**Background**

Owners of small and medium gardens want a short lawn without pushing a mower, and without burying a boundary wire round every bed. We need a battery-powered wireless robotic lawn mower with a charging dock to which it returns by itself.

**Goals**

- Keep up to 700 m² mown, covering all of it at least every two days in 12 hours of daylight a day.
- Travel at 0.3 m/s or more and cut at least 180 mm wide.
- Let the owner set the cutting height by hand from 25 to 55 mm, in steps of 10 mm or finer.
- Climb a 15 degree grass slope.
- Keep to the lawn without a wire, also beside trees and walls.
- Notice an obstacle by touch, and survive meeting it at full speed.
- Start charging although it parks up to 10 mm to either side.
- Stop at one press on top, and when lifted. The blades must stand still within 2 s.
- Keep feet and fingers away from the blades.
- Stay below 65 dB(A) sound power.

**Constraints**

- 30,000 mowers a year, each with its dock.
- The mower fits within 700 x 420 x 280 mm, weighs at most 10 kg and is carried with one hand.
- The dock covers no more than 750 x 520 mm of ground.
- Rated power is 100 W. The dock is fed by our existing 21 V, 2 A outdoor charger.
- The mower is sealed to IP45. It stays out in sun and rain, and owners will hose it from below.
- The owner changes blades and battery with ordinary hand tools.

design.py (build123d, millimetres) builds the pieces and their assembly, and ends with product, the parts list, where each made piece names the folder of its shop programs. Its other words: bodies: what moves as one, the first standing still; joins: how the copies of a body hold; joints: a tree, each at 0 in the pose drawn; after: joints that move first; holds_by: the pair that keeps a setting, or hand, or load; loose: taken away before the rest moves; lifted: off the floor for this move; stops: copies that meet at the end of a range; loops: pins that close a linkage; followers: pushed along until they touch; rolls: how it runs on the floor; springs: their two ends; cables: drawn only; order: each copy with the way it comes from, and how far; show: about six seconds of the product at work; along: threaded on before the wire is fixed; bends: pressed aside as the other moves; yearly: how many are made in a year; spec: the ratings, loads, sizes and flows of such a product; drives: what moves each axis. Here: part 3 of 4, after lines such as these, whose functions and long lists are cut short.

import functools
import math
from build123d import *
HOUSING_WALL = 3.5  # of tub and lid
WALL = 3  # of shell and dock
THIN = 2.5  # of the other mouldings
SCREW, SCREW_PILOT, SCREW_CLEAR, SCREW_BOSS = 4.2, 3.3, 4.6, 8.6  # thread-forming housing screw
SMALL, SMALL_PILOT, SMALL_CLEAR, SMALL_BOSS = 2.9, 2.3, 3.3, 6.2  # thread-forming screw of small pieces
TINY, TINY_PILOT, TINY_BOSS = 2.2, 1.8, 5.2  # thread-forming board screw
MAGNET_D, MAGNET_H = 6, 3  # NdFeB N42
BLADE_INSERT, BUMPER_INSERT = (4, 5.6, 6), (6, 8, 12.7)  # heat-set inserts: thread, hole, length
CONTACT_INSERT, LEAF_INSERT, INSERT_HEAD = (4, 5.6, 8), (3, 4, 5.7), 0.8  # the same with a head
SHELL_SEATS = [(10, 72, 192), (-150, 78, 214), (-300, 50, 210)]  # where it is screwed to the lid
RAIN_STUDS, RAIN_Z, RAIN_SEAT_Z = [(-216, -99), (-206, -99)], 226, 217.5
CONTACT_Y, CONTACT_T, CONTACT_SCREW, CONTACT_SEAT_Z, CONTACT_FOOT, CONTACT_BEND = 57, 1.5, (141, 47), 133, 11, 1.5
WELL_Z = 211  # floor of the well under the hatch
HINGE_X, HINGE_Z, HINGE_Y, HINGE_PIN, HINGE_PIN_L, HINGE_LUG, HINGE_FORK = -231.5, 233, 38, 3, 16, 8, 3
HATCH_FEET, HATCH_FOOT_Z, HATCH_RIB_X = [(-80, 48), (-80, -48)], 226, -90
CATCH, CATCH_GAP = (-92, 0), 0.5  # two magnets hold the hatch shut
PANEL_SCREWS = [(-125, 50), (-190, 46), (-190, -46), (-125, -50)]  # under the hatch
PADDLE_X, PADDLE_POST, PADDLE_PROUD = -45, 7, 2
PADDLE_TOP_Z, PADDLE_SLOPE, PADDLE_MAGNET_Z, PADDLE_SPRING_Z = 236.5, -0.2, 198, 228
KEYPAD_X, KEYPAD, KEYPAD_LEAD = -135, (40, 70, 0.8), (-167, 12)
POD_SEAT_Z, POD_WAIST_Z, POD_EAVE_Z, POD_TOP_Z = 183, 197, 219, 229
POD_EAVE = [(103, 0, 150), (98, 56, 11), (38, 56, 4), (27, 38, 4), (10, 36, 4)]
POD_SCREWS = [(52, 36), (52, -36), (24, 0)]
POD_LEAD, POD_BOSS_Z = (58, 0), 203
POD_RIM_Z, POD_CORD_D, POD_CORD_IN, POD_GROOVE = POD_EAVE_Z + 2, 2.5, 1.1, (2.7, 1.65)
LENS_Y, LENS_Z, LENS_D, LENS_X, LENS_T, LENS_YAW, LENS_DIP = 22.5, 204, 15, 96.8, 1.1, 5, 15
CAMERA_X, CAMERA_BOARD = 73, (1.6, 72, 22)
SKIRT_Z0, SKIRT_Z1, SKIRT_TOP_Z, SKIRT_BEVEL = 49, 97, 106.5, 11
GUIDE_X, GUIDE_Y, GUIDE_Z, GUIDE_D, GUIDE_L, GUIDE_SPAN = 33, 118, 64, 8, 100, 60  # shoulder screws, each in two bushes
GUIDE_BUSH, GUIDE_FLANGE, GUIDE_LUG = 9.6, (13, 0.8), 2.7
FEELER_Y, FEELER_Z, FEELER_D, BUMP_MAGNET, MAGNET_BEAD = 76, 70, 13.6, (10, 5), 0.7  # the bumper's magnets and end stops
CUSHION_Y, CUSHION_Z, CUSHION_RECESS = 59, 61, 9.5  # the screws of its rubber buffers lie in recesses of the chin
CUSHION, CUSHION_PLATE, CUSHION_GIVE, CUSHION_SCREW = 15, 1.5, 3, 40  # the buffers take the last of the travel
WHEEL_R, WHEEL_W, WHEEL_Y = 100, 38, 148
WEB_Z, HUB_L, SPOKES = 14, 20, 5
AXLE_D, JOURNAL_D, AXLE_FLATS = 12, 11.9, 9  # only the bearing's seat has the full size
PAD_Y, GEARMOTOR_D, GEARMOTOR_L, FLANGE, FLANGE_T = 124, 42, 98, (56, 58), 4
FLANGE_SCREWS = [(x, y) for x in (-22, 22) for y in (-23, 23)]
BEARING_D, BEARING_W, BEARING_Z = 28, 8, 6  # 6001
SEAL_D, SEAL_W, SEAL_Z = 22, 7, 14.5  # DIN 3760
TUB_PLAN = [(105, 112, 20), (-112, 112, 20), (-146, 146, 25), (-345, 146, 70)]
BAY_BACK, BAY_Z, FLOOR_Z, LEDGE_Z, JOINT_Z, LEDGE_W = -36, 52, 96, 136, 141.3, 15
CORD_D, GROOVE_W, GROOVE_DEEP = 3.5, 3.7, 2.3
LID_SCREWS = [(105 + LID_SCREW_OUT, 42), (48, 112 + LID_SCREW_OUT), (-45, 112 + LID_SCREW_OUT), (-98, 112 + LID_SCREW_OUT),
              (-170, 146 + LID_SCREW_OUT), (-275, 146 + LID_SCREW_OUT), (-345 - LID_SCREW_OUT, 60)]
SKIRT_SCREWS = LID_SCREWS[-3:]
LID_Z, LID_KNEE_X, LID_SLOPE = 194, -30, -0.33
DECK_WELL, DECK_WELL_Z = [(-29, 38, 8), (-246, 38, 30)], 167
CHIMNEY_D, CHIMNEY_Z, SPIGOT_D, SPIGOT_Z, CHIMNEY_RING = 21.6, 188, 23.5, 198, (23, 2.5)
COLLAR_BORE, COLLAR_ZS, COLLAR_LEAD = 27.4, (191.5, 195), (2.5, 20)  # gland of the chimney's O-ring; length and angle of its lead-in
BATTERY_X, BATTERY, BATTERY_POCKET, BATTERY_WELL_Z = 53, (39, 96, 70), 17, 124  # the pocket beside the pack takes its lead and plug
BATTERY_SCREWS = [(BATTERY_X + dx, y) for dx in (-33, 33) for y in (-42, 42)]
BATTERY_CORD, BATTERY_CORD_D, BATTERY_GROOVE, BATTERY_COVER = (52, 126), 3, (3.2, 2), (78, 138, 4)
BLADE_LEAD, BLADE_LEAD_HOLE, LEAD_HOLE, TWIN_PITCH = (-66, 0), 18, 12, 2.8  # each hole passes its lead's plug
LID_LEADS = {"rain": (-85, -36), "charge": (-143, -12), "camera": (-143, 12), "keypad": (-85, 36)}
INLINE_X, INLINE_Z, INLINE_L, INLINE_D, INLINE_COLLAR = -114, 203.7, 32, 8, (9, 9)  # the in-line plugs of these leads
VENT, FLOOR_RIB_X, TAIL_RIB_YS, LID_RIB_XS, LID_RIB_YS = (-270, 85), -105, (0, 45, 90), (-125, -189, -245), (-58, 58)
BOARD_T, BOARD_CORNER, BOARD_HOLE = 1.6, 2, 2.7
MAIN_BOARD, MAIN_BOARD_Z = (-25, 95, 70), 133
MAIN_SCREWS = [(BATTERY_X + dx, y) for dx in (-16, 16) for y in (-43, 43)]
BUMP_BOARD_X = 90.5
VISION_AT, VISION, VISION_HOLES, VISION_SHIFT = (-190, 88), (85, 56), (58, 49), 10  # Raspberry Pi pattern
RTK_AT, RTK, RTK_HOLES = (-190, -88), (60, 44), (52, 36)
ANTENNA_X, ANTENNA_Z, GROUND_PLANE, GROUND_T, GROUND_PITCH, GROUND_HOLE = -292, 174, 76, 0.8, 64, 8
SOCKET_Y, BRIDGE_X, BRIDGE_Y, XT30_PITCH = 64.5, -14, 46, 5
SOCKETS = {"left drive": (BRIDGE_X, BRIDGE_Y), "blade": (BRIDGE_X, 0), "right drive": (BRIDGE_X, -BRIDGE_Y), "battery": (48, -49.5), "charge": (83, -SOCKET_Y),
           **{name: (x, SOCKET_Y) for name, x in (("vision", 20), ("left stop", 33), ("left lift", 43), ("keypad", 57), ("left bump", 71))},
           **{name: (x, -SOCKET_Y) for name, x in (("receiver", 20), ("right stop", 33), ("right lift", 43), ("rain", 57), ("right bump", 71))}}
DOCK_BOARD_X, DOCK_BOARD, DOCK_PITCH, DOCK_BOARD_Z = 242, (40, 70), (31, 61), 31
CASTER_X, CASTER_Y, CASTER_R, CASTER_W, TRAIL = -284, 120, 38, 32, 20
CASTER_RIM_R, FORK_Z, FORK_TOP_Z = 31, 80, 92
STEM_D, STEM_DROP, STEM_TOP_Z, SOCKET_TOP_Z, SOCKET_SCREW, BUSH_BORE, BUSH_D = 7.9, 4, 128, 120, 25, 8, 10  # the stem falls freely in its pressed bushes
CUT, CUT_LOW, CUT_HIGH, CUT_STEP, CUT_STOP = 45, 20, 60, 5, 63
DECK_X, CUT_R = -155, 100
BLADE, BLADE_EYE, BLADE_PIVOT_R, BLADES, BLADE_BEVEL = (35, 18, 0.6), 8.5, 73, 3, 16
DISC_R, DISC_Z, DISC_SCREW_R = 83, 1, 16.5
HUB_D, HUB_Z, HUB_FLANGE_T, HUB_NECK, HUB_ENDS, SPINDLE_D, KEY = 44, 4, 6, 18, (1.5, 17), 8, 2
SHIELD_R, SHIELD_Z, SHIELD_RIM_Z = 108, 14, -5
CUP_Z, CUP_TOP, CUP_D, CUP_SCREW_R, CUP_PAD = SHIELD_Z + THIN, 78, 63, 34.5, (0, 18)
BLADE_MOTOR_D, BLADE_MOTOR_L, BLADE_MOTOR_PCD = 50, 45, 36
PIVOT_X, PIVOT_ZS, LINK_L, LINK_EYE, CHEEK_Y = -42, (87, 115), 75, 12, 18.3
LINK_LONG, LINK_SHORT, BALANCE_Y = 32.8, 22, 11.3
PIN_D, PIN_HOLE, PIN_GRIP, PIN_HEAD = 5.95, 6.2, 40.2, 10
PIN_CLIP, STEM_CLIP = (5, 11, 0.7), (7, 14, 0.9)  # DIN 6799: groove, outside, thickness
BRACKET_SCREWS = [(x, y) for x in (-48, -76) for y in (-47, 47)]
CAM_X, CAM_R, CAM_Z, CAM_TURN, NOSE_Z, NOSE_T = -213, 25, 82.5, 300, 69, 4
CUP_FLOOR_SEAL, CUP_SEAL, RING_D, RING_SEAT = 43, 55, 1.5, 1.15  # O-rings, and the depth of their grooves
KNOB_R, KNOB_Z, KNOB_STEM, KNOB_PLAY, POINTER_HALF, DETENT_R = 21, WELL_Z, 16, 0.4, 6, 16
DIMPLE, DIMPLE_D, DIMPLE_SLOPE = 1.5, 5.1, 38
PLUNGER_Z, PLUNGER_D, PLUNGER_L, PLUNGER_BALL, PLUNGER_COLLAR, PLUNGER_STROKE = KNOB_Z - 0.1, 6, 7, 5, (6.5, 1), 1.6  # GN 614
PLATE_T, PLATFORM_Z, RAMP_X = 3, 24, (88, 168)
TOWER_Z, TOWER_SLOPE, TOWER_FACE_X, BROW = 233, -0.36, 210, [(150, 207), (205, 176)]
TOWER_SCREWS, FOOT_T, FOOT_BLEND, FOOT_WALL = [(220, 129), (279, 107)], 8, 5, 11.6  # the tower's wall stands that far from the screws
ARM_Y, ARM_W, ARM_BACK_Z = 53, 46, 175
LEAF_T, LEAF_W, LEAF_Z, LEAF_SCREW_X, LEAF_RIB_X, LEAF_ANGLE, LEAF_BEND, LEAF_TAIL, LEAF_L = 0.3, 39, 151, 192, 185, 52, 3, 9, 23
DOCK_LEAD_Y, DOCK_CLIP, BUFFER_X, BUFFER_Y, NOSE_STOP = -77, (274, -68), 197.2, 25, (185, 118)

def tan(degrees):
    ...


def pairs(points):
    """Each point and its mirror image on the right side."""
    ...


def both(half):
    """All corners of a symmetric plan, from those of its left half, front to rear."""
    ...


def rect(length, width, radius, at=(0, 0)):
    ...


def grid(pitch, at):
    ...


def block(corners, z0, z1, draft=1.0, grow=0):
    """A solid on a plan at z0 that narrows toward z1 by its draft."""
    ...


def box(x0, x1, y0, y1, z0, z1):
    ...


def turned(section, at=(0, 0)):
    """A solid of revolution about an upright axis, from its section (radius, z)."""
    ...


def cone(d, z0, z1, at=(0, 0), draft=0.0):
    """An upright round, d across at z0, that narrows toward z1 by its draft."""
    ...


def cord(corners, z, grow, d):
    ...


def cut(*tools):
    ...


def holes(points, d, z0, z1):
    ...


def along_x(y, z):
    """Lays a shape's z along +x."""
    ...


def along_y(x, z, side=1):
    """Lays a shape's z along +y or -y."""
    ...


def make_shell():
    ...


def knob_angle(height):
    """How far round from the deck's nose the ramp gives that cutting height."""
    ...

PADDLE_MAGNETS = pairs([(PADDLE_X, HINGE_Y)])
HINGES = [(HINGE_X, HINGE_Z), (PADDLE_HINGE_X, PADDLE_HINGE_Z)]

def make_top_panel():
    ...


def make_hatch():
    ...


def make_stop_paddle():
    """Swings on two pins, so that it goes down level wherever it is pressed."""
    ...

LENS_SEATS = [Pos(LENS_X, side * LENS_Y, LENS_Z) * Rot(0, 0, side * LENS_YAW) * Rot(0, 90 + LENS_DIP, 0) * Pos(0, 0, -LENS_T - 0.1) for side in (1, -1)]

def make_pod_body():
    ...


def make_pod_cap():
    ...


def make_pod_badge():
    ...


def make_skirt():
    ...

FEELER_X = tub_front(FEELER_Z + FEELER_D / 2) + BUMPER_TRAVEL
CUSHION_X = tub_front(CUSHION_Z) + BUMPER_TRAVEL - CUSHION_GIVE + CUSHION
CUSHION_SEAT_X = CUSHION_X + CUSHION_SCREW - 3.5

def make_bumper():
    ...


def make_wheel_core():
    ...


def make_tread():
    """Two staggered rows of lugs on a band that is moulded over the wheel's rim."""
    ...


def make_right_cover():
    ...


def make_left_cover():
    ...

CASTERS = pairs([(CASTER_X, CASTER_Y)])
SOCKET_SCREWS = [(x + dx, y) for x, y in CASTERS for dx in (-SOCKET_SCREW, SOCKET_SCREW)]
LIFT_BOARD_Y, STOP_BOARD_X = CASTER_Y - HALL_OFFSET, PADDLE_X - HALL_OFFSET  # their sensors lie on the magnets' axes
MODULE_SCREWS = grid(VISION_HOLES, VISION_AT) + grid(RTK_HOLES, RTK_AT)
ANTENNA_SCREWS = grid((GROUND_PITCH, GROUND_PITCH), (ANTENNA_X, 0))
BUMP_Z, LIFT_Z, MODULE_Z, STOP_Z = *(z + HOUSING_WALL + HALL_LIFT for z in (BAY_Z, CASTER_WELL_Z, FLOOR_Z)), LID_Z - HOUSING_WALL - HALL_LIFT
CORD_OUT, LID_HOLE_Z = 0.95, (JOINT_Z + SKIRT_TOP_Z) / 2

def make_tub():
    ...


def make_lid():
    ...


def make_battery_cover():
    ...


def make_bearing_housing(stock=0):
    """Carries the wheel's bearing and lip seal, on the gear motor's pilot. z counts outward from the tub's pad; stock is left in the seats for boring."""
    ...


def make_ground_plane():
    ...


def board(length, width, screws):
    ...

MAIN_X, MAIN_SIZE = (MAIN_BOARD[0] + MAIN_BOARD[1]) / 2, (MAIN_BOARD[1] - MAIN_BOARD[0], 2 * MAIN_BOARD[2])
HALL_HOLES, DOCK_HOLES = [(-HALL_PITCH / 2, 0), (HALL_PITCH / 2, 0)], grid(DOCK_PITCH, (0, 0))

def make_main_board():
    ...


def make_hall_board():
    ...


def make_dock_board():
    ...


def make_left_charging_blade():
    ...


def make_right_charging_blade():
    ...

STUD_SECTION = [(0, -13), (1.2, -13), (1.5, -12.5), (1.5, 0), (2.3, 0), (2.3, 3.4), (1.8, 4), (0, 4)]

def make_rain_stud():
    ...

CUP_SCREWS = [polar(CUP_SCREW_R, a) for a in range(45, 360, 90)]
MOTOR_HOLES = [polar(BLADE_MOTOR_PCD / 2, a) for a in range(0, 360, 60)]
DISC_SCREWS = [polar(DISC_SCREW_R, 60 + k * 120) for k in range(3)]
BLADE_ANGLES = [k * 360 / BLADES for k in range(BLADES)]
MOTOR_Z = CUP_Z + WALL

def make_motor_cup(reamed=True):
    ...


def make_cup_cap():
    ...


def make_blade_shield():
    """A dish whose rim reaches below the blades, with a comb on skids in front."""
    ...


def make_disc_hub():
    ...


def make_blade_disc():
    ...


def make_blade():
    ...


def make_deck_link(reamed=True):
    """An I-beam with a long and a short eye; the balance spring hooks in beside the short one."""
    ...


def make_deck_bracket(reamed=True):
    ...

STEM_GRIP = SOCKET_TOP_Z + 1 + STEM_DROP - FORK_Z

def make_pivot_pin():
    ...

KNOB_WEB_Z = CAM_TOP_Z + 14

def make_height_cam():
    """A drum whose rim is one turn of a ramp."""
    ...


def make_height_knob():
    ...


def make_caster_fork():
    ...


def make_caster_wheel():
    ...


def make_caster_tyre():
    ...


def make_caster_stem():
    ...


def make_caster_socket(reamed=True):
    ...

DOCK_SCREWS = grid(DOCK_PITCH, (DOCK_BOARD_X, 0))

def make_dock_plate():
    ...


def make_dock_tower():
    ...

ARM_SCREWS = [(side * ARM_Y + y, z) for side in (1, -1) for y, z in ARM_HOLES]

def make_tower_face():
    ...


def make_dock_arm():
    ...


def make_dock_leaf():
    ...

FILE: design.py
# Coil springs, as fitted: wire, outside diameter, active coils, free length

BALANCE_ENDS = (PIVOT_X, BALANCE_Y, PIVOT_ZS[1]), (PIVOT_X - LINK_L, BALANCE_Y, PIVOT_ZS[0])
BALANCE_SPRING, BALANCE_FITTED = (0.9, 8, 52, 60), math.dist(*BALANCE_ENDS) - PIN_D  # drawn between the pins that its hooks go round
BUMPER_SPRING, BUMPER_FITTED = (0.9, 11, 9, 49), GUIDE_L - GUIDE_SPAN
PADDLE_SPRING, PADDLE_FITTED = (0.9, 12.4, 5, 23), PADDLE_SPRING_Z - WELL_Z


def tube(outside, bore, z0, z1):
    with BuildPart() as part:
        with BuildSketch(Plane.XY.offset(z0)):
            Circle(outside / 2)
            Circle(bore / 2, mode=Mode.SUBTRACT)
        extrude(amount=z1 - z0)
    return part.part


def coil(spring, fitted):
    wire, outside = spring[:2]
    return tube(outside, outside - 2 * wire, 0, fitted)


def make_balance_spring():
    return coil(BALANCE_SPRING, BALANCE_FITTED)


def make_bumper_spring():
    return coil(BUMPER_SPRING, BUMPER_FITTED)


def make_paddle_spring():
    return coil(PADDLE_SPRING, PADDLE_FITTED)


# Bought parts, drawn to their outer sizes

def revolved(section):
    with BuildPart() as part:
        add(turned(section))
    return part.part


def pan_screw(d, length, head, high, point, tip):
    with BuildPart() as screw:
        add(turned([(0, -length), (tip / 2, -length), (d / 2, point - length), (d / 2, 0), (head / 2, 0), (head / 2, high * 0.55), (head * 0.43, high * 0.85), (head * 0.31, high), (0, high)]))
        with BuildSketch(Plane.XY.offset(high)):
            Rectangle(d, d / 5)
            Rectangle(d / 5, d)
        extrude(amount=-high * 0.6, mode=Mode.SUBTRACT)
    return screw.part


def make_tapping_screw(d, length):
    return pan_screw(d, length, round(1.9 * d, 1), 0.83 * d, 0.8 * d, 0.2 * d)


def make_m4_screw(length):
    return pan_screw(4, length, 8, 3.1, 0.5, 3.1)


def make_m3_screw(length):
    return pan_screw(3, length, 5.6, 2.4, 0.4, 2.3)


def make_insert(d, hole, length, head=0):
    """Drawn to the size of its hole, without the knurl that melts in."""
    rim = [(hole / 2, -head), (hole / 2 + 1.1, -head), (hole / 2 + 1.1, 0)] if head else [(hole / 2, 0)]
    return revolved([(d / 2, -length), (hole / 2, -length), *rim, (d / 2, 0)])


def make_spring_washer(bore, outside, thick):
    with BuildPart() as washer:
        add(tube(outside, bore, 0, thick))
        cut(box(0, outside, -0.15, 0.15, 0, thick))
    return washer.part


def make_wheel_nut():
    with BuildPart() as nut:
        with BuildSketch():
            RegularPolygon(13 / 2, 6, major_radius=False)
        extrude(amount=6.8)
        add(turned([(0, 6.8), (6.1, 6.8), (5.2, 9.2), (0, 9.2)]))
        Hole(4)
    return nut.part


def make_clip(groove, outside, thick):
    with BuildPart() as clip:
        add(tube(outside, groove, 0, thick))
        cut(block([(0, 0, 0), (outside * 0.6, -outside * 0.45, 0), (outside * 0.6, outside * 0.45, 0)], 0, thick, 0))
    return clip.part


def make_o_ring(bore, cord_d):
    with BuildPart() as seal:
        Torus((bore + cord_d) / 2, cord_d / 2)
    return seal.part


def make_cord_seal(plan, grow, d):
    with BuildPart() as seal:
        add(cord(plan, 0, grow, d))
    return seal.part


def make_shaft_seal():
    r, out = JOURNAL_D / 2, SEAL_D / 2
    return revolved([(out - 0.3, 0), (out, 0.7), (out, SEAL_W - 0.7), (out - 0.3, SEAL_W), (out - 1.4, SEAL_W), (out - 1.4, 2), (r + 2.1, 2), (r + 2.5, 6.2), (r + 1.6, 6.6), (r, 5), (r + 1.4, 2), (r, 0.7), (r, 0.3), (r + 1.5, 0)])


DRIVE_LEAD, SIGNAL_LEAD, THIN_LEAD, WIRE, LEAD_GRIP = 5, 3, 2.4, 2, 0.875  # a grommet's bore is that share of its lead

BLADE_WIRES = [(WIRE, 4.8), (WIRE, 2), (WIRE, -0.8), (SIGNAL_LEAD, -4.2)]  # three phases of 0.75 mm2 and the Hall sensors' lead, side by side: diameter, y
CONTACT_WASHER, LEAF_WASHER = (4.1, 7.6, 0.9), (3.1, 6.2, 0.8)  # DIN 127 B: bore, outside, thickness
TERMINAL_T, TERMINAL_BARREL, CONTACT_TERMINAL, LEAF_TERMINAL = 0.8, 3.2, (4.3, 8, 12), (3.2, 6, 11)  # DIN 46234: hole, ring, reach
SLEEVE_ZS = RAIN_SEAT_Z - 0.3, RAIN_Z + STUD_SECTION[0][1] - 0.2, RAIN_SEAT_Z - 9.3
CLIP_WALL, CLIP_LEAD_Z = 1.2, 3.1


def make_grommet(panel_hole, leads):
    """It is slit from the side to take a finished lead; the hole presses the slit shut."""
    hole, low = panel_hole / 2, -HOUSING_WALL
    with BuildPart() as grommet:
        add(turned([(0, 1.8), (hole + 1.3, 1.8), (hole + 2, 1), (hole + 2, 0), (hole, 0), (hole, low), (hole + 0.8, low), (hole + 0.8, low - 0.5), (hole - 0.5, low - 2.5), (0, low - 2.5)]))
        cut(*(cone(d * LEAD_GRIP, low - 3, 2, (0, y)) for d, y in leads))
    return grommet.part


def make_inline_plug():
    """Plug and socket, mated."""
    r, end, (collar, wide) = INLINE_D / 2, INLINE_L / 2, INLINE_COLLAR
    half = [(0, end), (3.2, end), (r, end - 5), (r, wide / 2), (collar / 2, wide / 2)]
    return revolved([*half, *((radius, -z) for radius, z in reversed(half))])


def make_ring_terminal(hole, ring, reach):
    with BuildPart() as terminal:
        with BuildSketch():
            Circle(ring / 2)
            Rectangle(reach - 4, 0.85 * TERMINAL_BARREL, align=(Align.MIN, Align.CENTER))
            Circle(hole / 2, mode=Mode.SUBTRACT)
        extrude(amount=TERMINAL_T)
        add(along_x(0, TERMINAL_BARREL / 2) * cone(TERMINAL_BARREL, reach - 5, reach))
    return terminal.part


def make_rain_sleeve():
    (top, step, end), bore = SLEEVE_ZS, STUD_SECTION[3][0]
    return revolved([(0, end), (1.4, end), (1.4, step - 1), (bore + 0.6, step - 0.4), (bore + 0.6, top), (bore, top), (bore, step), (0, step)])


def make_cable_clip():
    """Its screw stands at the origin, and its loop round the dock's lead."""
    y = DOCK_LEAD_Y - DOCK_CLIP[1]
    with BuildPart() as clip:
        add([along_x(y, CLIP_LEAD_Z) * cone(2 * CLIP_LEAD_Z, -4.5, 4.5), box(-4.5, 4.5, y, 4.5, 0, 2 * CLIP_WALL)])
        cut(along_x(y, CLIP_LEAD_Z) * cone(2 * (CLIP_LEAD_Z - CLIP_WALL), -5, 5))
        holes([(0, 0)], SCREW_CLEAR, 0, 2 * CLIP_WALL)
    return clip.part


def make_bush():
    bore, out = BUSH_BORE / 2 + 0.05, BUSH_D / 2 + 0.04  # oversize for an H7 seat
    return revolved([(bore, -6.5), (out - 0.4, -6.5), (out, -5.7), (out, 0), (7.5, 0), (7.5, 1), (bore + 0.3, 1), (bore, 0.7)])


def make_guide_bush():
    """Slit, so that its lip springs through the lug."""
    bore, out, (flange, thick), end = GUIDE_D / 2 + 0.05, GUIDE_BUSH / 2, GUIDE_FLANGE, GUIDE_FLANGE[1] + GUIDE_LUG + 0.1
    with BuildPart() as bush:
        add(turned([(bore + 0.3, 0), (flange / 2, 0), (flange / 2, thick), (out, thick), (out, end), (out + 0.4, end), (out - 0.3, end + 1), (bore, end + 1), (bore, 0.3)]))
        cut(box(-1.2, 1.2, 0, flange, 0, end + 1))
    return bush.part


def make_buffer_plate():
    r = CUSHION / 2 - 0.3
    return revolved([(2, 0), (r, 0), (r, CUSHION_PLATE), (3.1, CUSHION_PLATE), (3.1, 5), (0, 5), (0, 4), (2, 4)])


def make_buffer_rubber():
    r = CUSHION / 2
    return revolved([(3.1, CUSHION_PLATE), (r, CUSHION_PLATE), (r, CUSHION - 1), (r - 1, CUSHION), (0, CUSHION), (0, 5), (3.1, 5)])


def make_guide_screw():
    with BuildPart() as screw:
        add(turned([(0, -11), (2.4, -11), (3, -10.4), (3, -2.6), (2.3, -2.6), (2.3, 0), (GUIDE_D / 2, 0), (GUIDE_D / 2, GUIDE_L), (6.5, GUIDE_L), (6.5, GUIDE_L + 5), (6, GUIDE_L + 5.5), (0, GUIDE_L + 5.5)]))
        with BuildSketch(Plane.XY.offset(GUIDE_L + 5.5)):
            RegularPolygon(2, 6, major_radius=False)
        extrude(amount=-3.3, mode=Mode.SUBTRACT)
    return screw.part


def make_blade_screw():
    shoulder = DISC_Z + 0.05
    with BuildPart() as screw:
        add(turned([(0, -6), (1.6, -6), (2, -5.6), (2, 0), (2.5, 0), (2.5, shoulder), (4.5, shoulder), (4.5, shoulder + 1.2), (3.5, shoulder + 2), (0, shoulder + 2)]))
        with BuildSketch(Plane.XY.offset(shoulder + 2)):
            RegularPolygon(1.25, 6, major_radius=False)
        extrude(amount=-1.6, mode=Mode.SUBTRACT)
    return screw.part


def make_magnet(d=MAGNET_D, high=MAGNET_H):
    r = d / 2
    return revolved([(0, 0), (r - 0.15, 0), (r, 0.2), (r, high - 0.2), (r - 0.15, high), (0, high)])


BALL_Z = KNOB_Z + DIMPLE_D / 2 * tan(DIMPLE_SLOPE) - PLUNGER_BALL / 2 * math.hypot(1, tan(DIMPLE_SLOPE))


def make_hinge_pin():
    r = HINGE_PIN / 2
    return revolved([(0, 0), (r - 0.3, 0), (r, 0.3), (r, HINGE_PIN_L - 0.3), (r - 0.3, HINGE_PIN_L), (0, HINGE_PIN_L)])


def make_plunger_body():
    r, bore, (collar, thick) = PLUNGER_D / 2, PLUNGER_BALL / 2 + 0.03, PLUNGER_COLLAR
    lip = math.sqrt(PLUNGER_STROKE * (PLUNGER_BALL - PLUNGER_STROKE)) + 0.05
    return revolved([(0, -PLUNGER_L), (r - 0.3, -PLUNGER_L), (r, 0.3 - PLUNGER_L), (r, -thick), (collar / 2, -thick), (collar / 2, 0), (lip, 0), (bore, -0.4), (bore, 0.6 - PLUNGER_L), (0, 0.6 - PLUNGER_L)])


def make_plunger_ball():
    with BuildPart() as ball:
        Sphere(PLUNGER_BALL / 2)
    return ball.part


HUB_SEAT = WHEEL_Y - PAD_Y  # along the gear motor's shaft, from the tub's pad
AXLE_SHOULDER, AXLE_END = HUB_SEAT + HUB_L - 0.1, HUB_SEAT + HUB_L + 13  # the nut draws its washer down onto the shoulder


def make_gear_motor_case():
    r = GEARMOTOR_D / 2
    with BuildPart() as case:
        add(turned([(0, -GEARMOTOR_L), (r - 1.5, -GEARMOTOR_L), (r - 0.5, 1 - GEARMOTOR_L), (r - 0.5, -50), (r, -49), (r, 0), (BEARING_D / 2 - 0.15, 0), (BEARING_D / 2 - 0.15, BEARING_Z), (11, BEARING_Z), (11, FLANGE_T + 1), (0, FLANGE_T + 1)]))
        with BuildSketch():
            RectangleRounded(*FLANGE, 6)
            with Locations(*FLANGE_SCREWS):
                Circle(SCREW_CLEAR / 2, mode=Mode.SUBTRACT)
        extrude(amount=FLANGE_T)
        cut(cone(AXLE_D + 0.06, -14, BEARING_Z), cone(20.1, -18.05, -13.95))
    return case.part


def make_gear_motor_output():
    """The bearing is drawn up to a collar; it passes freely over the hub's seat and the seal's track."""
    r, journal, nut, collar, seat = AXLE_D / 2, JOURNAL_D / 2, AXLE_SHOULDER, BEARING_Z - 0.8, BEARING_Z + BEARING_W
    with BuildPart() as output:
        add(turned([(0, -18), (10, -18), (10, -14), (r, -14), (r, collar), (7.5, collar), (7.5, BEARING_Z), (r, BEARING_Z), (r, seat), (journal, seat + 0.4),
                    (journal, nut - 1), (journal - 0.5, nut), (4, nut), (4, AXLE_END - 0.7), (3.3, AXLE_END), (0, AXLE_END)]))
        cut(*(Rot(0, 0, a) * box(AXLE_FLATS / 2, r, -r, r, HUB_SEAT + 2, nut) for a in (0, 180)))
    return output.part


def make_blade_motor_stator():
    r, top = BLADE_MOTOR_D / 2, MOTOR_Z + BLADE_MOTOR_L
    with BuildPart() as stator:
        add(turned([(5.03, MOTOR_Z - 2), (11, MOTOR_Z - 2), (11, MOTOR_Z), (r - 0.5, MOTOR_Z), (r, MOTOR_Z + 0.5), (r, top - 1), (r - 1, top), (0, top), (0, top - 3), (5.03, top - 3),
                    (5.03, top - 9.9), (13.4, top - 9.9), (13.4, MOTOR_Z + 9.9), (5.03, MOTOR_Z + 9.9)]))
        holes(MOTOR_HOLES, 4, MOTOR_Z, MOTOR_Z + 7)
    return stator.part


KEY_Z, KEY_L = 9.5, 10


def make_key():
    with BuildPart() as key:
        with BuildSketch():
            SlotOverall(KEY_L, KEY)
        extrude(amount=KEY)
    return key.part


KEY_SEAT = Pos(SPINDLE_D / 2 - 1.2, 0, KEY_Z) * Rot(0, 90, 0)


def make_blade_motor_rotor():
    r, (low, high), top = SPINDLE_D / 2, HUB_ENDS, MOTOR_Z + BLADE_MOTOR_L
    with BuildPart() as rotor:
        add(turned([(2, low + 0.5), (r - 0.4, low + 0.5), (r, low + 0.9), (r, high), (5, high), (5, MOTOR_Z + 10), (13, MOTOR_Z + 10), (13, top - 10), (5, top - 10), (5, top - 4), (0, top - 4), (0, low + 9), (2, low + 9)]))
        cut(KEY_SEAT * make_key())
    return rotor.part


def make_slab(length, width, thick, corner):
    with BuildPart() as slab:
        with BuildSketch():
            RectangleRounded(length, width, corner)
        extrude(amount=thick)
    return slab.part


def make_keypad():
    with BuildPart() as keypad:
        add(make_slab(*KEYPAD, 4))
        add([cone(11, KEYPAD[2], KEYPAD[2] + 0.5, (0, y), 50) for y in (-24, -8, 8, 24)])  # power, start, home, OK
        add([Pos(-13, y) * cone(4, KEYPAD[2], KEYPAD[2] + 0.3, draft=50) for y in (-8, 8)])  # green and red lamp
    return keypad.part


def make_module(size, pitch, high, shift=0):
    """A ready-made board with its shield or heat sink."""
    with BuildPart() as module:
        add(Pos(shift, 0) * board(*size, grid(pitch, (-shift, 0))))
        add(block(rect(pitch[0] - 10, pitch[1] - 10, 1), BOARD_T, high, 0))
    return module.part


def make_camera():
    thick, width, high = CAMERA_BOARD
    with BuildPart() as camera:
        add(box(0, thick, -width / 2, width / 2, -high / 2, high / 2))
        add([along_x(y, 0) * turned([(0, thick), (7, thick), (7, 8), (6, 8), (6, 15), (0, 15)]) for y in (LENS_Y, -LENS_Y)])
        add(box(-2, 0, -8, 8, -4, 4))
    return camera.part


def make_window():
    return revolved([(0, 0), (LENS_D / 2, 0), (LENS_D / 2, LENS_T), (0, LENS_T)])


def make_supply_plug():
    with BuildPart() as plug:
        add(turned([(0, 0), (3.5, 0), (5, 16), (7, 17), (7, 38), (8.2, 38), (8.2, 54), (5, 54), (5, 58), (0, 58)]))
        add([Rot(0, 0, a) * box(7.5, 9, -1, 1, 39, 53) for a in range(0, 360, 45)])
    return plug.part


# Where things stand. The mower is parked on the dock's plate

SIDES = {"left": 1, "right": -1}
PARKED, FLIP = Pos(0, 0, PLATE_T), Rot(180, 0, 0)
DECK = PARKED * Pos(DECK_X, 0, CUT)
PADS = [PARKED * along_y(0, WHEEL_R, side) * Pos(0, 0, PAD_Y) for side in (1, -1)]
WHEELS = [pad * Pos(0, 0, HUB_SEAT) for pad in PADS]
SWIVELS = [PARKED * Pos(*at) for at in CASTERS]
CASTER_AXLES = [swivel * along_y(-TRAIL, CASTER_R) for swivel in SWIVELS]
DECK_AXLES = [PARKED * along_y(x, z) for x in (PIVOT_X, PIVOT_X - LINK_L) for z in PIVOT_ZS]
BLADE_PIVOTS = [DECK * Rot(0, 0, a) * Pos(BLADE_PIVOT_R, 0) for a in BLADE_ANGLES]
GUIDES = [PARKED * along_x(y, GUIDE_Z) * Pos(0, 0, GUIDE_X + GUIDE_L) * FLIP for y in (GUIDE_Y, -GUIDE_Y)]
GUIDE_BUSHES = [PARKED * along_x(y, GUIDE_Z) * end for y in (GUIDE_Y, -GUIDE_Y) for end in (Pos(0, 0, GUIDE_X), Pos(0, 0, GUIDE_X + GUIDE_SPAN) * FLIP)]
CUSHIONS = [PARKED * along_x(y, CUSHION_Z) for y in (CUSHION_Y, -CUSHION_Y)]
ARMS = [PARKED * Pos(0, y) for y in (ARM_Y, -ARM_Y)]
HALL_BOARDS = [*(PARKED * Pos(BUMP_BOARD_X, y, BUMP_Z) * Rot(0, 0, -90) for y in (FEELER_Y, -FEELER_Y)),
               *(PARKED * Pos(CASTER_X, side * LIFT_BOARD_Y, LIFT_Z) * Rot(0, 0, 90 - 90 * side) for side in (1, -1)),
               *(PARKED * Pos(STOP_BOARD_X, y, STOP_Z) * Rot(0, 0, 90) * FLIP for _, y in PADDLE_MAGNETS)]
MAGNETS = [*(swivel * Pos(0, 0, STEM_TOP_Z) for swivel in SWIVELS), *(PARKED * Pos(*at, PADDLE_MAGNET_Z) for at in PADDLE_MAGNETS),
           *(PARKED * Pos(*CATCH, HATCH_FOOT_Z + dz) for dz in (CATCH_GAP, -MAGNET_H))]
MOTOR_GROMMETS = [PARKED * Pos(*BLADE_LEAD, DECK_WELL_Z + HOUSING_WALL), DECK * Pos(0, 0, CUP_TOP + THIN)]
LEAD_GROMMETS = [*(PARKED * Pos(*LID_LEADS[lead], LID_Z) for lead in ("camera", "keypad")), PARKED * Pos(*POD_LEAD, POD_SEAT_Z + HOUSING_WALL)]
TWIN_GROMMETS = [PARKED * Pos(*LID_LEADS[lead], LID_Z) for lead in ("rain", "charge")]
CONTACT_TERMINALS = [PARKED * Pos(x, y, CONTACT_SEAT_Z - CONTACT_T) * FLIP * Rot(0, 0, math.copysign(90, y)) for x, y in pairs([CONTACT_SCREW])]
LEAF_TERMINALS = [arm * Pos(LEAF_SCREW_X, 0, LEAF_Z) * FLIP for arm in ARMS]
BALANCE = PARKED * Location(Plane(BALANCE_ENDS[0], z_dir=Vector(BALANCE_ENDS[1]) - Vector(BALANCE_ENDS[0]))) * Pos(0, 0, PIN_D / 2)
PLUG_AT, VISION_H, RTK_H, ANTENNA = (384, -149, 9 - PLATE_T), 14, 6, (45, 45, 13, 4)


def down(points, z, frame=PARKED):
    """Places of screws that are driven downward."""
    return [frame * Pos(*at, z) for at in points]


def up(points, z, frame=PARKED):
    return [place * FLIP for place in down(points, z, frame)]


if __name__ == "__main__":
    screw, long_screw, small_screw, board_screw = (make_tapping_screw(*size) for size in ((SCREW, 13), (SCREW, 19), (SMALL, 9.5), (TINY, 6.5)))
    m4_screw, long_m4_screw, pivot_pin, pin_clip = make_m4_screw(8), make_m4_screw(10), make_pivot_pin(), make_clip(*PIN_CLIP)
    wheel_core, tread, bearing_housing, deck_link = make_wheel_core(), make_tread(), make_bearing_housing(), make_deck_link()
    caster_socket, caster_fork, caster_wheel, dock_arm = make_caster_socket(), make_caster_fork(), make_caster_wheel(), make_dock_arm()
    assembly = Compound(children=[
        PARKED * make_tub(),  # Tub-1
        PARKED * Pos(0, 0, JOINT_Z - GROOVE_DEEP / 2) * make_cord_seal(both(TUB_PLAN), CORD_OUT, CORD_D),  # Rim seal-1
        PARKED * Pos(CAM_X, 0, COLLAR_ZS[0] + CHIMNEY_RING[1] / 2) * make_o_ring(*CHIMNEY_RING),  # Chimney seal-1
        PARKED * make_lid(),  # Lid-1
        *[place * screw for place in down(pairs(LID_SCREWS), JOINT_Z + WALL)],  # Lid screw
        *[place * make_grommet(BLADE_LEAD_HOLE, BLADE_WIRES) for place in MOTOR_GROMMETS],  # Motor grommet
        *[place * make_grommet(LEAD_HOLE, [(THIN_LEAD, 0)]) for place in LEAD_GROMMETS],  # Lead grommet
        *[place * make_grommet(LEAD_HOLE, [(WIRE, TWIN_PITCH / 2), (WIRE, -TWIN_PITCH / 2)]) for place in TWIN_GROMMETS],  # Twin grommet
        *[PARKED * along_x(y, INLINE_Z) * Pos(0, 0, INLINE_X) * make_inline_plug() for _, y in LID_LEADS.values()],  # In-line plug
        PARKED * Pos(*VENT, LID_Z) * make_slab(14, 14, 0.4, 6.9),  # Vent-1
        PARKED * make_shell(),  # Shell-1
        *[PARKED * Pos(x, y, z + THIN) * screw for x, y, z in pairs(SHELL_SEATS)],  # Shell screw
        PARKED * Pos(0, CONTACT_Y) * make_left_charging_blade(),  # Left charging blade-1
        PARKED * Pos(0, -CONTACT_Y) * make_right_charging_blade(),  # Right charging blade-1
        *[place * make_ring_terminal(*CONTACT_TERMINAL) for place in CONTACT_TERMINALS],  # Contact terminal
        *[place * make_insert(*CONTACT_INSERT, INSERT_HEAD) for place in up(pairs([CONTACT_SCREW]), CONTACT_SEAT_Z)],  # Contact insert
        *[place * Pos(0, 0, TERMINAL_T) * make_spring_washer(*CONTACT_WASHER) for place in CONTACT_TERMINALS],  # Contact washer
        *[place * Pos(0, 0, TERMINAL_T + CONTACT_WASHER[2]) * long_m4_screw for place in CONTACT_TERMINALS],  # Contact screw
        *[place * make_rain_stud() for place in down(RAIN_STUDS, RAIN_Z)],  # Rain stud
        *[place * make_rain_sleeve() for place in down(RAIN_STUDS, 0)],  # Rain sleeve
        PARKED * make_skirt(),  # Skirt-1
        *[place * screw for place in up(pairs(SKIRT_SCREWS), SKIRT_TOP_Z - THIN)],  # Skirt screw
        PARKED * make_top_panel(),  # Top panel-1
        *[place * screw for place in down(PANEL_SCREWS, WELL_Z)],  # Panel screw
        PARKED * Pos(KEYPAD_X, 0, WELL_Z) * make_keypad(),  # Keypad-1
        PARKED * make_hatch(),  # Hatch-1
        *[PARKED * along_y(*hinge) * Pos(0, 0, y - HINGE_PIN_L / 2) * make_hinge_pin() for hinge in HINGES for y in (HINGE_Y, -HINGE_Y)],  # Hinge pin
        PARKED * make_stop_paddle(),  # Stop paddle-1
        PARKED * Pos(PADDLE_X, 0, WELL_Z) * make_paddle_spring(),  # Paddle spring-1
        PARKED * Pos(PADDLE_X, 0, WELL_Z - THIN) * FLIP * tube(11, 3.7, 0, 0.8),  # Paddle washer-1
        PARKED * Pos(PADDLE_X, 0, WELL_Z - THIN - 0.8) * FLIP * small_screw,  # Paddle screw-1
        PARKED * make_pod_body(),  # Pod body-1
        PARKED * Pos(0, 0, POD_RIM_Z + POD_GROOVE[1] / 2) * make_cord_seal(both(POD_EAVE), -POD_CORD_IN, POD_CORD_D),  # Pod seal-1
        PARKED * make_pod_cap(),  # Pod cap-1
        PARKED * Pos(0, 0, POD_TOP_Z - 0.6) * make_pod_badge(),  # Pod badge-1
        *[place * make_tapping_screw(SCREW, 32) for place in up(POD_SCREWS, POD_SEAT_Z - THIN)],  # Pod screw
        PARKED * Pos(CAMERA_X, 0, LENS_Z) * make_camera(),  # Camera-1
        *[PARKED * seat * make_window() for seat in LENS_SEATS],  # Lens window
        PARKED * make_bumper(),  # Bumper-1
        *[guide * make_insert(*BUMPER_INSERT) for guide in GUIDES],  # Bumper insert
        *[PARKED * along_x(y, FEELER_Z) * Pos(0, 0, FEELER_X + MAGNET_BEAD) * make_magnet(*BUMP_MAGNET) for y in (FEELER_Y, -FEELER_Y)],  # Bumper magnet
        *[place * Pos(0, 0, CUSHION_X) * FLIP * make_buffer_plate() for place in CUSHIONS],  # Buffer plate
        *[place * Pos(0, 0, CUSHION_X) * FLIP * make_buffer_rubber() for place in CUSHIONS],  # Buffer rubber
        *[place * Pos(0, 0, CUSHION_SEAT_X) * make_m4_screw(CUSHION_SCREW) for place in CUSHIONS],  # Buffer screw
        *[place * make_guide_bush() for place in GUIDE_BUSHES],  # Guide bush
        *[guide * make_guide_screw() for guide in GUIDES],  # Guide screw
        *[guide * make_bumper_spring() for guide in GUIDES],  # Bumper spring
        *[pad * Pos(0, 0, -0.75) * make_o_ring(GEARMOTOR_D, 2) for pad in PADS],  # Flange seal
        *[pad * make_gear_motor_case() for pad in PADS],  # Gear motor case
        *[pad * make_gear_motor_output() for pad in PADS],  # Gear motor output
        *[pad * Pos(0, 0, FLANGE_T + RING_SEAT / 2) * make_o_ring(BEARING_D, RING_D) for pad in PADS],  # Pilot seal
        *[pad * bearing_housing for pad in PADS],  # Bearing housing
        *[pad * Pos(0, 0, BEARING_Z) * tube(BEARING_D, 17.1, 0, BEARING_W) for pad in PADS],  # Bearing outer ring
        *[pad * Pos(0, 0, BEARING_Z) * tube(17.1, AXLE_D, 0, BEARING_W) for pad in PADS],  # Bearing inner ring
        *[pad * Pos(0, 0, SEAL_Z + SEAL_W) * FLIP * make_shaft_seal() for pad in PADS],  # Shaft seal
        *[place * long_screw for pad in PADS for place in down(FLANGE_SCREWS, 2 * FLANGE_T, pad)],  # Flange screw
        *[wheel * wheel_core for wheel in WHEELS],  # Wheel core
        *[wheel * tread for wheel in WHEELS],  # Tread
        *[wheel * Pos(0, 0, HUB_L) * tube(16, 8.4, 0, 1.6) for wheel in WHEELS],  # Wheel washer
        *[wheel * Pos(0, 0, HUB_L + 1.6) * make_wheel_nut() for wheel in WHEELS],  # Wheel nut
        WHEELS[0] * Rot(0, 0, 180) * make_left_cover(),  # Left cover-1
        WHEELS[1] * make_right_cover(),  # Right cover-1
        *[swivel * caster_socket for swivel in SWIVELS],  # Caster socket
        *[swivel * Pos(0, 0, SOCKET_TOP_Z) * make_bush() for swivel in SWIVELS],  # Upper bush
        *[swivel * Pos(0, 0, FLOOR_Z - WALL) * FLIP * make_bush() for swivel in SWIVELS],  # Lower bush
        *[place * screw for place in up(SOCKET_SCREWS, FLOOR_Z - WALL)],  # Socket screw
        *[swivel * caster_fork for swivel in SWIVELS],  # Caster fork
        *[swivel * Pos(0, 0, FORK_Z) * make_caster_stem() for swivel in SWIVELS],  # Caster stem
        *[swivel * Pos(0, 0, FORK_Z + STEM_GRIP) * make_clip(*STEM_CLIP) for swivel in SWIVELS],  # Stem clip
        *[axle * caster_wheel for axle in CASTER_AXLES],  # Caster wheel
        *[axle * make_caster_tyre() for axle in CASTER_AXLES],  # Caster tyre
        *[axle * Pos(0, 0, -PIN_GRIP / 2) * pivot_pin for axle in DECK_AXLES + CASTER_AXLES],  # Pivot pin
        *[axle * Pos(0, 0, PIN_GRIP / 2) * pin_clip for axle in DECK_AXLES + CASTER_AXLES],  # Pin clip
        PARKED * make_deck_bracket(),  # Deck bracket-1
        *[place * screw for place in up(BRACKET_SCREWS, FLOOR_Z - WALL)],  # Bracket screw
        DECK_AXLES[0] * Rot(0, 0, 180) * deck_link,  # Deck link-1
        DECK_AXLES[3] * deck_link,  # Deck link-2
        BALANCE * make_balance_spring(),  # Balance spring-1
        DECK * make_motor_cup(),  # Motor cup-1
        DECK * Pos(0, 0, MOTOR_Z - RING_SEAT / 2) * make_o_ring(CUP_FLOOR_SEAL, RING_D),  # Motor seal-1
        DECK * make_blade_motor_stator(),  # Blade motor stator-1
        DECK * make_blade_motor_rotor(),  # Blade motor rotor-1
        *[place * m4_screw for place in up(MOTOR_HOLES[1::2], CUP_Z, DECK)],  # Motor screw
        DECK * Pos(0, 0, CUP_TOP - RING_SEAT / 2) * make_o_ring(CUP_SEAL, RING_D),  # Cup seal-1
        DECK * Pos(0, 0, CUP_TOP) * make_cup_cap(),  # Cup cap-1
        *[place * small_screw for place in down(CUP_SCREWS, CUP_TOP + THIN, DECK)],  # Cap screw
        DECK * Pos(*CUP_PAD, CUP_TOP + THIN) * FLIP * revolved([(0, -3), (4.2, -3), (5, 0), (0, 0)]),  # Deck buffer-1
        DECK * make_blade_shield(),  # Blade shield-1
        *[place * long_m4_screw for place in up(MOTOR_HOLES[0::2], SHIELD_Z, DECK)],  # Shield screw
        DECK * KEY_SEAT * make_key(),  # Key-1
        DECK * make_disc_hub(),  # Disc hub-1
        DECK * Pos(0, 0, HUB_ENDS[0]) * FLIP * tube(12, 4.3, 0, 1),  # Hub washer-1
        DECK * Pos(0, 0, HUB_ENDS[0] - 1) * FLIP * m4_screw,  # Hub screw-1
        DECK * make_blade_disc(),  # Blade disc-1
        *[place * m4_screw for place in up(DISC_SCREWS, DISC_Z, DECK)],  # Disc screw
        *[pivot * Pos(0, 0, DISC_Z) * FLIP * make_insert(*BLADE_INSERT) for pivot in BLADE_PIVOTS],  # Blade insert
        *[pivot * make_blade() for pivot in BLADE_PIVOTS],  # Blade
        *[pivot * Pos(0, 0, DISC_Z) * FLIP * make_blade_screw() for pivot in BLADE_PIVOTS],  # Blade screw
        PARKED * Pos(CAM_X, 0) * make_height_cam(),  # Height cam-1
        PARKED * Pos(CAM_X, 0) * make_height_knob(),  # Height knob-1
        PARKED * Pos(CAM_X, 0, KNOB_WEB_Z + WALL) * screw,  # Knob screw-1
        PARKED * Pos(CAM_X + DETENT_R, 0, PLUNGER_Z) * make_plunger_body(),  # Plunger body-1
        PARKED * Pos(CAM_X + DETENT_R, 0, BALL_Z) * make_plunger_ball(),  # Plunger ball-1
        PARKED * Pos(BATTERY_X, BATTERY_POCKET / 2, BAY_Z) * make_slab(*BATTERY, 5),  # Battery-1
        PARKED * Pos(BATTERY_X, BATTERY_POCKET / 2, BATTERY_WELL_Z - 3) * make_slab(30, 20, 3, 2),  # Battery pad-1
        PARKED * Pos(BATTERY_X, 0, BAY_Z) * make_battery_cover(),  # Battery cover-1
        PARKED * Pos(BATTERY_X, 0, BAY_Z - BATTERY_GROOVE[1] / 2) * make_cord_seal(rect(*BATTERY_CORD, 9), 0, BATTERY_CORD_D),  # Battery seal-1
        *[place * screw for place in up(BATTERY_SCREWS, BAY_Z - BATTERY_COVER[2])],  # Battery screw
        PARKED * Pos(MAIN_X, 0, MAIN_BOARD_Z) * make_main_board(),  # Main board-1
        *[place * board_screw for place in down(MAIN_SCREWS, MAIN_BOARD_Z + BOARD_T)],  # Board screw
        *[place * make_hall_board() for place in HALL_BOARDS],  # Hall board
        *[place * board_screw for pcb in HALL_BOARDS for place in down(HALL_HOLES, BOARD_T, pcb)],  # Hall screw
        *[place * make_magnet() for place in MAGNETS],  # Magnet

        PARKED * Pos(*VISION_AT, MODULE_Z) * make_module(VISION, VISION_HOLES, VISION_H, VISION_SHIFT),  # Vision computer-1
        PARKED * Pos(*RTK_AT, MODULE_Z) * make_module(RTK, RTK_HOLES, RTK_H),  # Receiver-1
        *[place * board_screw for place in down(MODULE_SCREWS, MODULE_Z + BOARD_T)],  # Module screw
        PARKED * Pos(ANTENNA_X, 0, ANTENNA_Z - GROUND_T) * make_ground_plane(),  # Ground plane-1
        PARKED * Pos(ANTENNA_X, 0, ANTENNA_Z) * make_slab(*ANTENNA),  # Antenna-1
        *[place * board_screw for place in up(ANTENNA_SCREWS, ANTENNA_Z - GROUND_T)],  # Antenna screw
        PARKED * make_dock_plate(),  # Dock plate-1
        PARKED * Pos(DOCK_BOARD_X, 0, DOCK_BOARD_Z) * make_dock_board(),  # Dock board-1
        *[place * board_screw for place in down(DOCK_SCREWS, DOCK_BOARD_Z + BOARD_T)],  # Dock board screw
        PARKED * make_tower_face(),  # Tower face-1
        *[arm * dock_arm for arm in ARMS],  # Dock arm
        *[PARKED * along_x(y, z) * Pos(0, 0, TOWER_FACE_X + WALL) * small_screw for y, z in ARM_SCREWS],  # Arm screw
        *[arm * make_dock_leaf() for arm in ARMS],  # Dock leaf
        *[place * make_ring_terminal(*LEAF_TERMINAL) for place in LEAF_TERMINALS],  # Leaf terminal
        *[place * Pos(0, 0, -LEAF_T) * make_insert(*LEAF_INSERT, INSERT_HEAD) for place in LEAF_TERMINALS],  # Leaf insert
        *[place * Pos(0, 0, TERMINAL_T) * make_spring_washer(*LEAF_WASHER) for place in LEAF_TERMINALS],  # Leaf washer
        *[place * Pos(0, 0, TERMINAL_T + LEAF_WASHER[2]) * make_m3_screw(6) for place in LEAF_TERMINALS],  # Leaf screw
        PARKED * Pos(*DOCK_CLIP, PLATFORM_Z) * make_cable_clip(),  # Cable clip-1
        PARKED * Pos(*DOCK_CLIP, PLATFORM_Z + 2 * CLIP_WALL) * screw,  # Clip screw-1
        PARKED * make_dock_tower(),  # Dock tower-1
        *[place * screw for place in down(pairs(TOWER_SCREWS), PLATFORM_Z + WALL)],  # Tower screw
        PARKED * Pos(*PLUG_AT) * Rot(-90, 0, 0) * make_supply_plug(),  # Supply plug-1
    ])


# The product

ABOVE, BELOW, FRONT, REAR, LEFT, RIGHT = [0, 0, 1], [0, 0, -1], [1, 0, 0], [-1, 0, 0], [0, 1, 0], [0, -1, 0]
SILVER, SLATE, CHARCOAL, BLACK = "#b4bac3 paint", "#4a4f57 plastic", "#33363b plastic", "#1e1f22 plastic"
TOP = MAIN_BOARD_Z + BOARD_T


def at(x, y, z):
    """A point of the parked mower, from the floor."""
    return [x, y, z + PLATE_T]


def copies(name, *numbers):
    return [f"{name}-{n}" for n in numbers]


def every(name, count):
    return copies(name, *range(1, count + 1))


def made(name, material, finish, **more):
    return {name: {"folder": name.lower().replace(" ", "_"), "material": material, "finish": finish, **more}}


def bought(what, *names, **more):
    return {name: {"bought": what, **more} for name in names}


def thread(male, d, pitch, start, end):
    return {"male": male, "d": d, "pitch": pitch, "from": list(start), "to": list(end)}


def insert(name, kind, d, hole, length, grams):
    threads = [thread(False, d, {3: 0.5, 4: 0.7, 6: 1}[d], (0, 0, 0), (0, 0, -length))]
    return bought(f"{kind} brass heat-set nut M{d}, {length} long, for a hole of {hole}", name, material="brass C360", finish="brass", grams=grams, threads=threads)


def put(what, way=None, travel=30):
    what = [what] if isinstance(what, str) else what
    return {"put": what, "from": way, "travel": travel} if way else {"put": what}


def group(name, steps, way, travel):
    return [{"group": name, "steps": steps}, put("@" + name, way, travel)]


def cable(d, corners, finish="black rubber", body="chassis", first=None):
    """A lead along straight runs, bent to 3.6 diameters at each corner; first is the body of its first end, if that moves."""
    points = [Vector(at(*p)) for p in corners]
    runs = [(b - a).normalized() for a, b in zip(points, points[1:])]
    marks = [(points[0], runs[0])]
    for corner, come, go in zip(points[1:], runs, runs[1:]):
        reach = 3.6 * d * tan(come.get_angle(go) / 2)
        marks += [(corner - come * reach, come), (corner + go * reach, go)]
    marks.append((points[-1], runs[-1]))
    return {"d": d, "finish": finish, "through": [[first if first and k < 3 else body, [round(v, 1) for v in p], [round(v, 2) for v in way]] for k, (p, way) in enumerate(marks)]}


def loom(d, corners, *colours, row=(1, 1)):
    """Single wires that lie side by side along one way, in the order of the pins; row is the way, in x and y, in which the first socket counts them."""
    shifts = [(k - (len(colours) - 1) / 2) * (d + 0.1) for k in range(len(colours))]
    spreads = [(*(row if n < 2 else (1, 1)), 0 < n < len(corners) - 1) for n in range(len(corners))]
    return [cable(d, [(x + shift * dx, y + shift * dy, z + shift * dz) for (x, y, z), (dx, dy, dz) in zip(corners, spreads)], f"{colour} rubber") for shift, colour in zip(shifts, colours)]


def plugged(socket, z, high=6, dy=0):
    """The last two corners of a lead that comes down from z into a socket of the main board."""
    x, y = SOCKETS[socket]
    return [(x, y + dy, z), (x, y + dy, TOP + high)]


def through_lid(lead, d, outside, inside, finish="black rubber", shift=0):
    """The two halves of a lead: from outside to its in-line plug, and from there down through its grommet."""
    x, y = LID_LEADS[lead][0], LID_LEADS[lead][1] + shift
    half = math.copysign(INLINE_L / 2, x - INLINE_X)
    return [cable(d, [*outside, (INLINE_X - half, y, INLINE_Z)], finish), cable(d, [(INLINE_X + half, y, INLINE_Z), (x, y, INLINE_Z), (x, y, UNDER_LID_Z - shift), *inside], finish)]


def charge_wire(s):
    (x, y), z, shift = CONTACT_SCREW, CONTACT_SEAT_Z - CONTACT_T - TERMINAL_BARREL / 2, s * TWIN_PITCH / 2
    outside = [(x, s * (y - CONTACT_TERMINAL[2]), z), (x, s * 20, z), (128, s * 20, 151 + s), (108, -50, 157 + shift), (92, shift - 86, 161), (-25, shift - 86, INLINE_Z),
               (shift - 66, shift - 86, INLINE_Z), (shift - 66, LID_LEADS["charge"][1] + shift, INLINE_Z)]
    socket = SOCKETS["charge"][0] - shift  # the left blade is plus, and goes to pin 1, the rear one
    inside = [(-140, shift - 60, 176 - shift), (-125 + shift, shift - 100, 146), (socket, shift - 100, 146), (socket, -SOCKET_Y, 150), (socket, -SOCKET_Y, TOP + 7)]
    return through_lid("charge", WIRE, outside, inside, POLES[s], shift)


def rain_wire(s):
    stud, shift = RAIN_STUDS[s < 0], s * TWIN_PITCH / 2
    outside = [(*stud, SLEEVE_ZS[2]), (*stud, 200), (-152, LID_LEADS["rain"][1] + shift, INLINE_Z)]
    x, socket = LID_LEADS["rain"][0], SOCKETS["rain"][0] + shift
    inside = [(x, shift - 72, UNDER_LID_Z - shift), (x, shift - 80, LOOP_Z), (x + 30, shift - 80, LOOP_Z), (x + 30 + shift, -shift - 98, 154), (socket, -shift - 98, 154), (socket, -SOCKET_Y, 154), (socket, -SOCKET_Y, TOP + 6)]
    return through_lid("rain", WIRE, outside, inside, "blue rubber", shift)


def keypad_lead():
    """Lies in a loop, so that the top panel lifts before it is unplugged."""
    x, y = KEYPAD_LEAD
    outside = [(KEYPAD_X - KEYPAD[0] / 2, y, WELL_Z + 1.3), (x + 5, y, WELL_Z + 1.3), (x - 6, y, INLINE_Z), (x - 20, y, INLINE_Z), (x - 20, LID_LEADS["keypad"][1], INLINE_Z)]
    x = LID_LEADS["keypad"][0]
    inside = [(x, 72, UNDER_LID_Z), (x, 76, LOOP_Z), (x + 30, 76, LOOP_Z), (x + 30, 100, 146), (SOCKETS["keypad"][0], 100, 146), *plugged("keypad", 152)]
    return through_lid("keypad", THIN_LEAD, outside, inside, "white rubber")


def camera_lead():
    outside = [(CAMERA_X - 2, 0, LENS_Z), (*POD_LEAD, LENS_Z), (*POD_LEAD, 171.5), (POD_LEAD[0], 58, 171.5), (20, 56, 183), (-32, 56, 201), (-72, 56, INLINE_Z), (-72, LID_LEADS["camera"][1], INLINE_Z)]
    inside = [(-155, 118, 174), (-235, 120, 148), (-235, 70, 145), (VISION_AT[0], 70, 145), (VISION_AT[0], 70, MODULE_Z + VISION_H)]
    return through_lid("camera", THIN_LEAD, outside, inside)


def stop_wires(side, s):
    x, socket = STOP_BOARD_X, f"{side} stop"
    return loom(1, [(x, s * HINGE_Y, STOP_Z - BOARD_T - 6), (x, s * HINGE_Y, 173), (x, s * 52, 173), (x - 18, s * 60, LOOP_Z), (x, s * 60, LOOP_Z), (x, s * 66, 160),
                    (x, s * 89, 160), (SOCKETS[socket][0], s * 89, 160), *plugged(socket, 160)], *SENSOR_WIRES)


def blade_wire(d, y):
    """Its slack over the motor lets the deck rise and fall."""
    x = SOCKETS["blade"][0]
    corners = [(DECK_X, CUT + MOTOR_Z + BLADE_MOTOR_L), (DECK_X, 144), (-115, 142), (BLADE_LEAD[0], 147), (BLADE_LEAD[0], 185), (x, 182), (x, TOP + 10)]
    return cable(d, [(x, BLADE_LEAD[1] + y, z) for x, z in corners], first="deck")


def battery_wire(s):
    """Hangs in a loop beside the pack, so that the pack comes out before it is unplugged."""
    (x, y), shift = SOCKETS["battery"], s * 1.3
    x += s * XT30_PITCH / 2  # plus goes to pin 2, the front one
    top, start = BATTERY_WELL_Z - 12 + shift, x + 17
    return cable(2.3, [(start, (BATTERY_POCKET - BATTERY[1]) / 2, top), (start, y - shift, top), (start, y - shift, BAY_Z + 6), (x, y - shift, BAY_Z + 6), (x, y - shift, MAIN_BOARD_Z - 10)], POLES[s])


def link_angle(height):
    return round(math.degrees(math.asin((height - CUT) / LINK_L)), 1)


def drive_steps(n, way):
    """A sleeve on its inner ring draws the bearing onto the shaft; the housing then slips over the outer ring and holds it against the pilot."""
    motor = [put([f"Gear motor case-{n}", f"Gear motor output-{n}"]), put(f"Pilot seal-{n}", way, 60), put([f"Bearing outer ring-{n}", f"Bearing inner ring-{n}"], way, 60)]
    housing = [put(f"Bearing housing-{n}"), put(f"Shaft seal-{n}", [-v for v in way])]
    return [put(f"Flange seal-{n}", way), *group(f"gear motor {n}", motor, way, 130), *group(f"bearing {n}", housing, way, 70), put(copies("Flange screw", *range(4 * n - 3, 4 * n + 1)), way)]


def caster_steps(n):
    fork = [put(f"Caster fork-{n}"), put(f"Caster stem-{n}", BELOW, 60)]
    swivel = [put(f"Caster socket-{n}"), put(f"Upper bush-{n}", ABOVE), put(f"Lower bush-{n}", BELOW), *group(f"fork {n}", fork, BELOW, 50),
              put(f"Stem clip-{n}", REAR), put(f"Magnet-{n}", ABOVE)]
    return [*group(f"swivel {n}", swivel, BELOW, 100), put(copies("Socket screw", 2 * n - 1, 2 * n), BELOW, 80),
            *group(f"caster wheel {n}", [put(f"Caster wheel-{n}"), put(f"Caster tyre-{n}", LEFT)], BELOW, 80), put(f"Pivot pin-{n + 4}", RIGHT, 50), put(f"Pin clip-{n + 4}", REAR)]


def wheel_steps(n, side, way):
    return [*group(f"wheel {n}", [put(f"Wheel core-{n}"), put(f"Tread-{n}", way, 50)], way, 60), put(f"Wheel washer-{n}", way), put(f"Wheel nut-{n}", way), put(f"{side.title()} cover-1", way, 40)]


def arm_steps(n):
    arm = [put(f"Dock arm-{n}"), *(put(f"{name}-{n}", BELOW) for name in ("Leaf insert", "Dock leaf", "Leaf terminal", "Leaf washer", "Leaf screw"))]
    return [*group(f"arm {n}", arm, REAR, 30), put(copies("Arm screw", *range(3 * n - 2, 3 * n + 1)), FRONT)]


NUMBERED = [(n, side, sign) for n, (side, sign) in enumerate(SIDES.items(), 1)]
GEAR_MOTOR = "brushless planetary gear motor 42 mm, 18 V 20 W, 100:1, 35 rpm, 2 N m, with open-collector Hall sensors and square flange"
BLADE_MOTOR = "brushless motor 50 mm, 18 V 50 W, 2800 rpm, with open-collector Hall sensors and two sealed 608 bearings"
PLUNGER = "press-fit ball plunger with collar GN 614, 6 x 7, stainless, 6 to 12 N"
DECK_RANGE = [link_angle(CUT_LOW), link_angle(CUT_STOP)]
KNOB_RANGE = [knob_angle(CUT_LOW), knob_angle(CUT_HIGH)]
BUFFER = "rubber stop buffer 15 x 15, one tapped hole M4, 55 Shore A, 57 N/mm"
UNDER_LID_Z, LOOP_Z = 178, 116  # the leads from the lid hang in loops down to there, so that it lifts 150 before they are unplugged
SENSOR_WIRES, POLES = ("red", "yellow", "black"), {1: "red rubber", -1: "black rubber"}

product = {
    "name": "Robot lawn mower on its charging dock",
    "yearly": 30000,
    "pieces": {
        **made("Shell", "ASA", SILVER), **made("Top panel", "ASA", SLATE), **made("Hatch", "PC", "#0c0d10 plastic"), **made("Stop paddle", "ASA", "#e8212f plastic"),
        **made("Pod body", "PC-ABS", BLACK), **made("Pod cap", "PC-ABS", SILVER), **made("Pod badge", "PC", "#0c0d10 plastic"),
        **made("Skirt", "PP", CHARCOAL), **made("Bumper", "PP", CHARCOAL), **made("Tub", "ABS", BLACK), **made("Lid", "ABS", BLACK), **made("Battery cover", "ABS", BLACK),
        **made("Left charging blade", "brass C260", "nickel"), **made("Right charging blade", "brass C260", "nickel"), **made("Rain stud", "stainless steel 304", "stainless steel"),
        **made("Wheel core", "PP-GF30", "#f4501e plastic"), **made("Tread", "TPE", "black rubber"), **made("Left cover", "ASA", "#26282b plastic"), **made("Right cover", "ASA", "#26282b plastic"),
        **made("Bearing housing", "PA6-GF30", BLACK), **made("Caster socket", "PA6-GF30", BLACK), **made("Caster fork", "PA6-GF30", BLACK),
        **made("Caster wheel", "PP", CHARCOAL), **made("Caster tyre", "TPE", "black rubber"),
        **made("Caster stem", "stainless steel 304", "stainless steel"), **made("Pivot pin", "stainless steel 304", "stainless steel"),
        **made("Deck bracket", "PA6-GF30", BLACK), **made("Deck link", "PA6-GF30", CHARCOAL), **made("Motor cup", "PA6-GF30", BLACK), **made("Cup cap", "PA6-GF30", BLACK),
        **made("Blade shield", "PP", CHARCOAL), **made("Blade disc", "PA6-GF30", BLACK), **made("Disc hub", "aluminium 6061-T6", "aluminium"), **made("Blade", "stainless steel 420", "stainless steel"),
        **made("Height cam", "acetal (POM)", "#d8d8d2 plastic"), **made("Height knob", "ABS", "#f4501e plastic"),
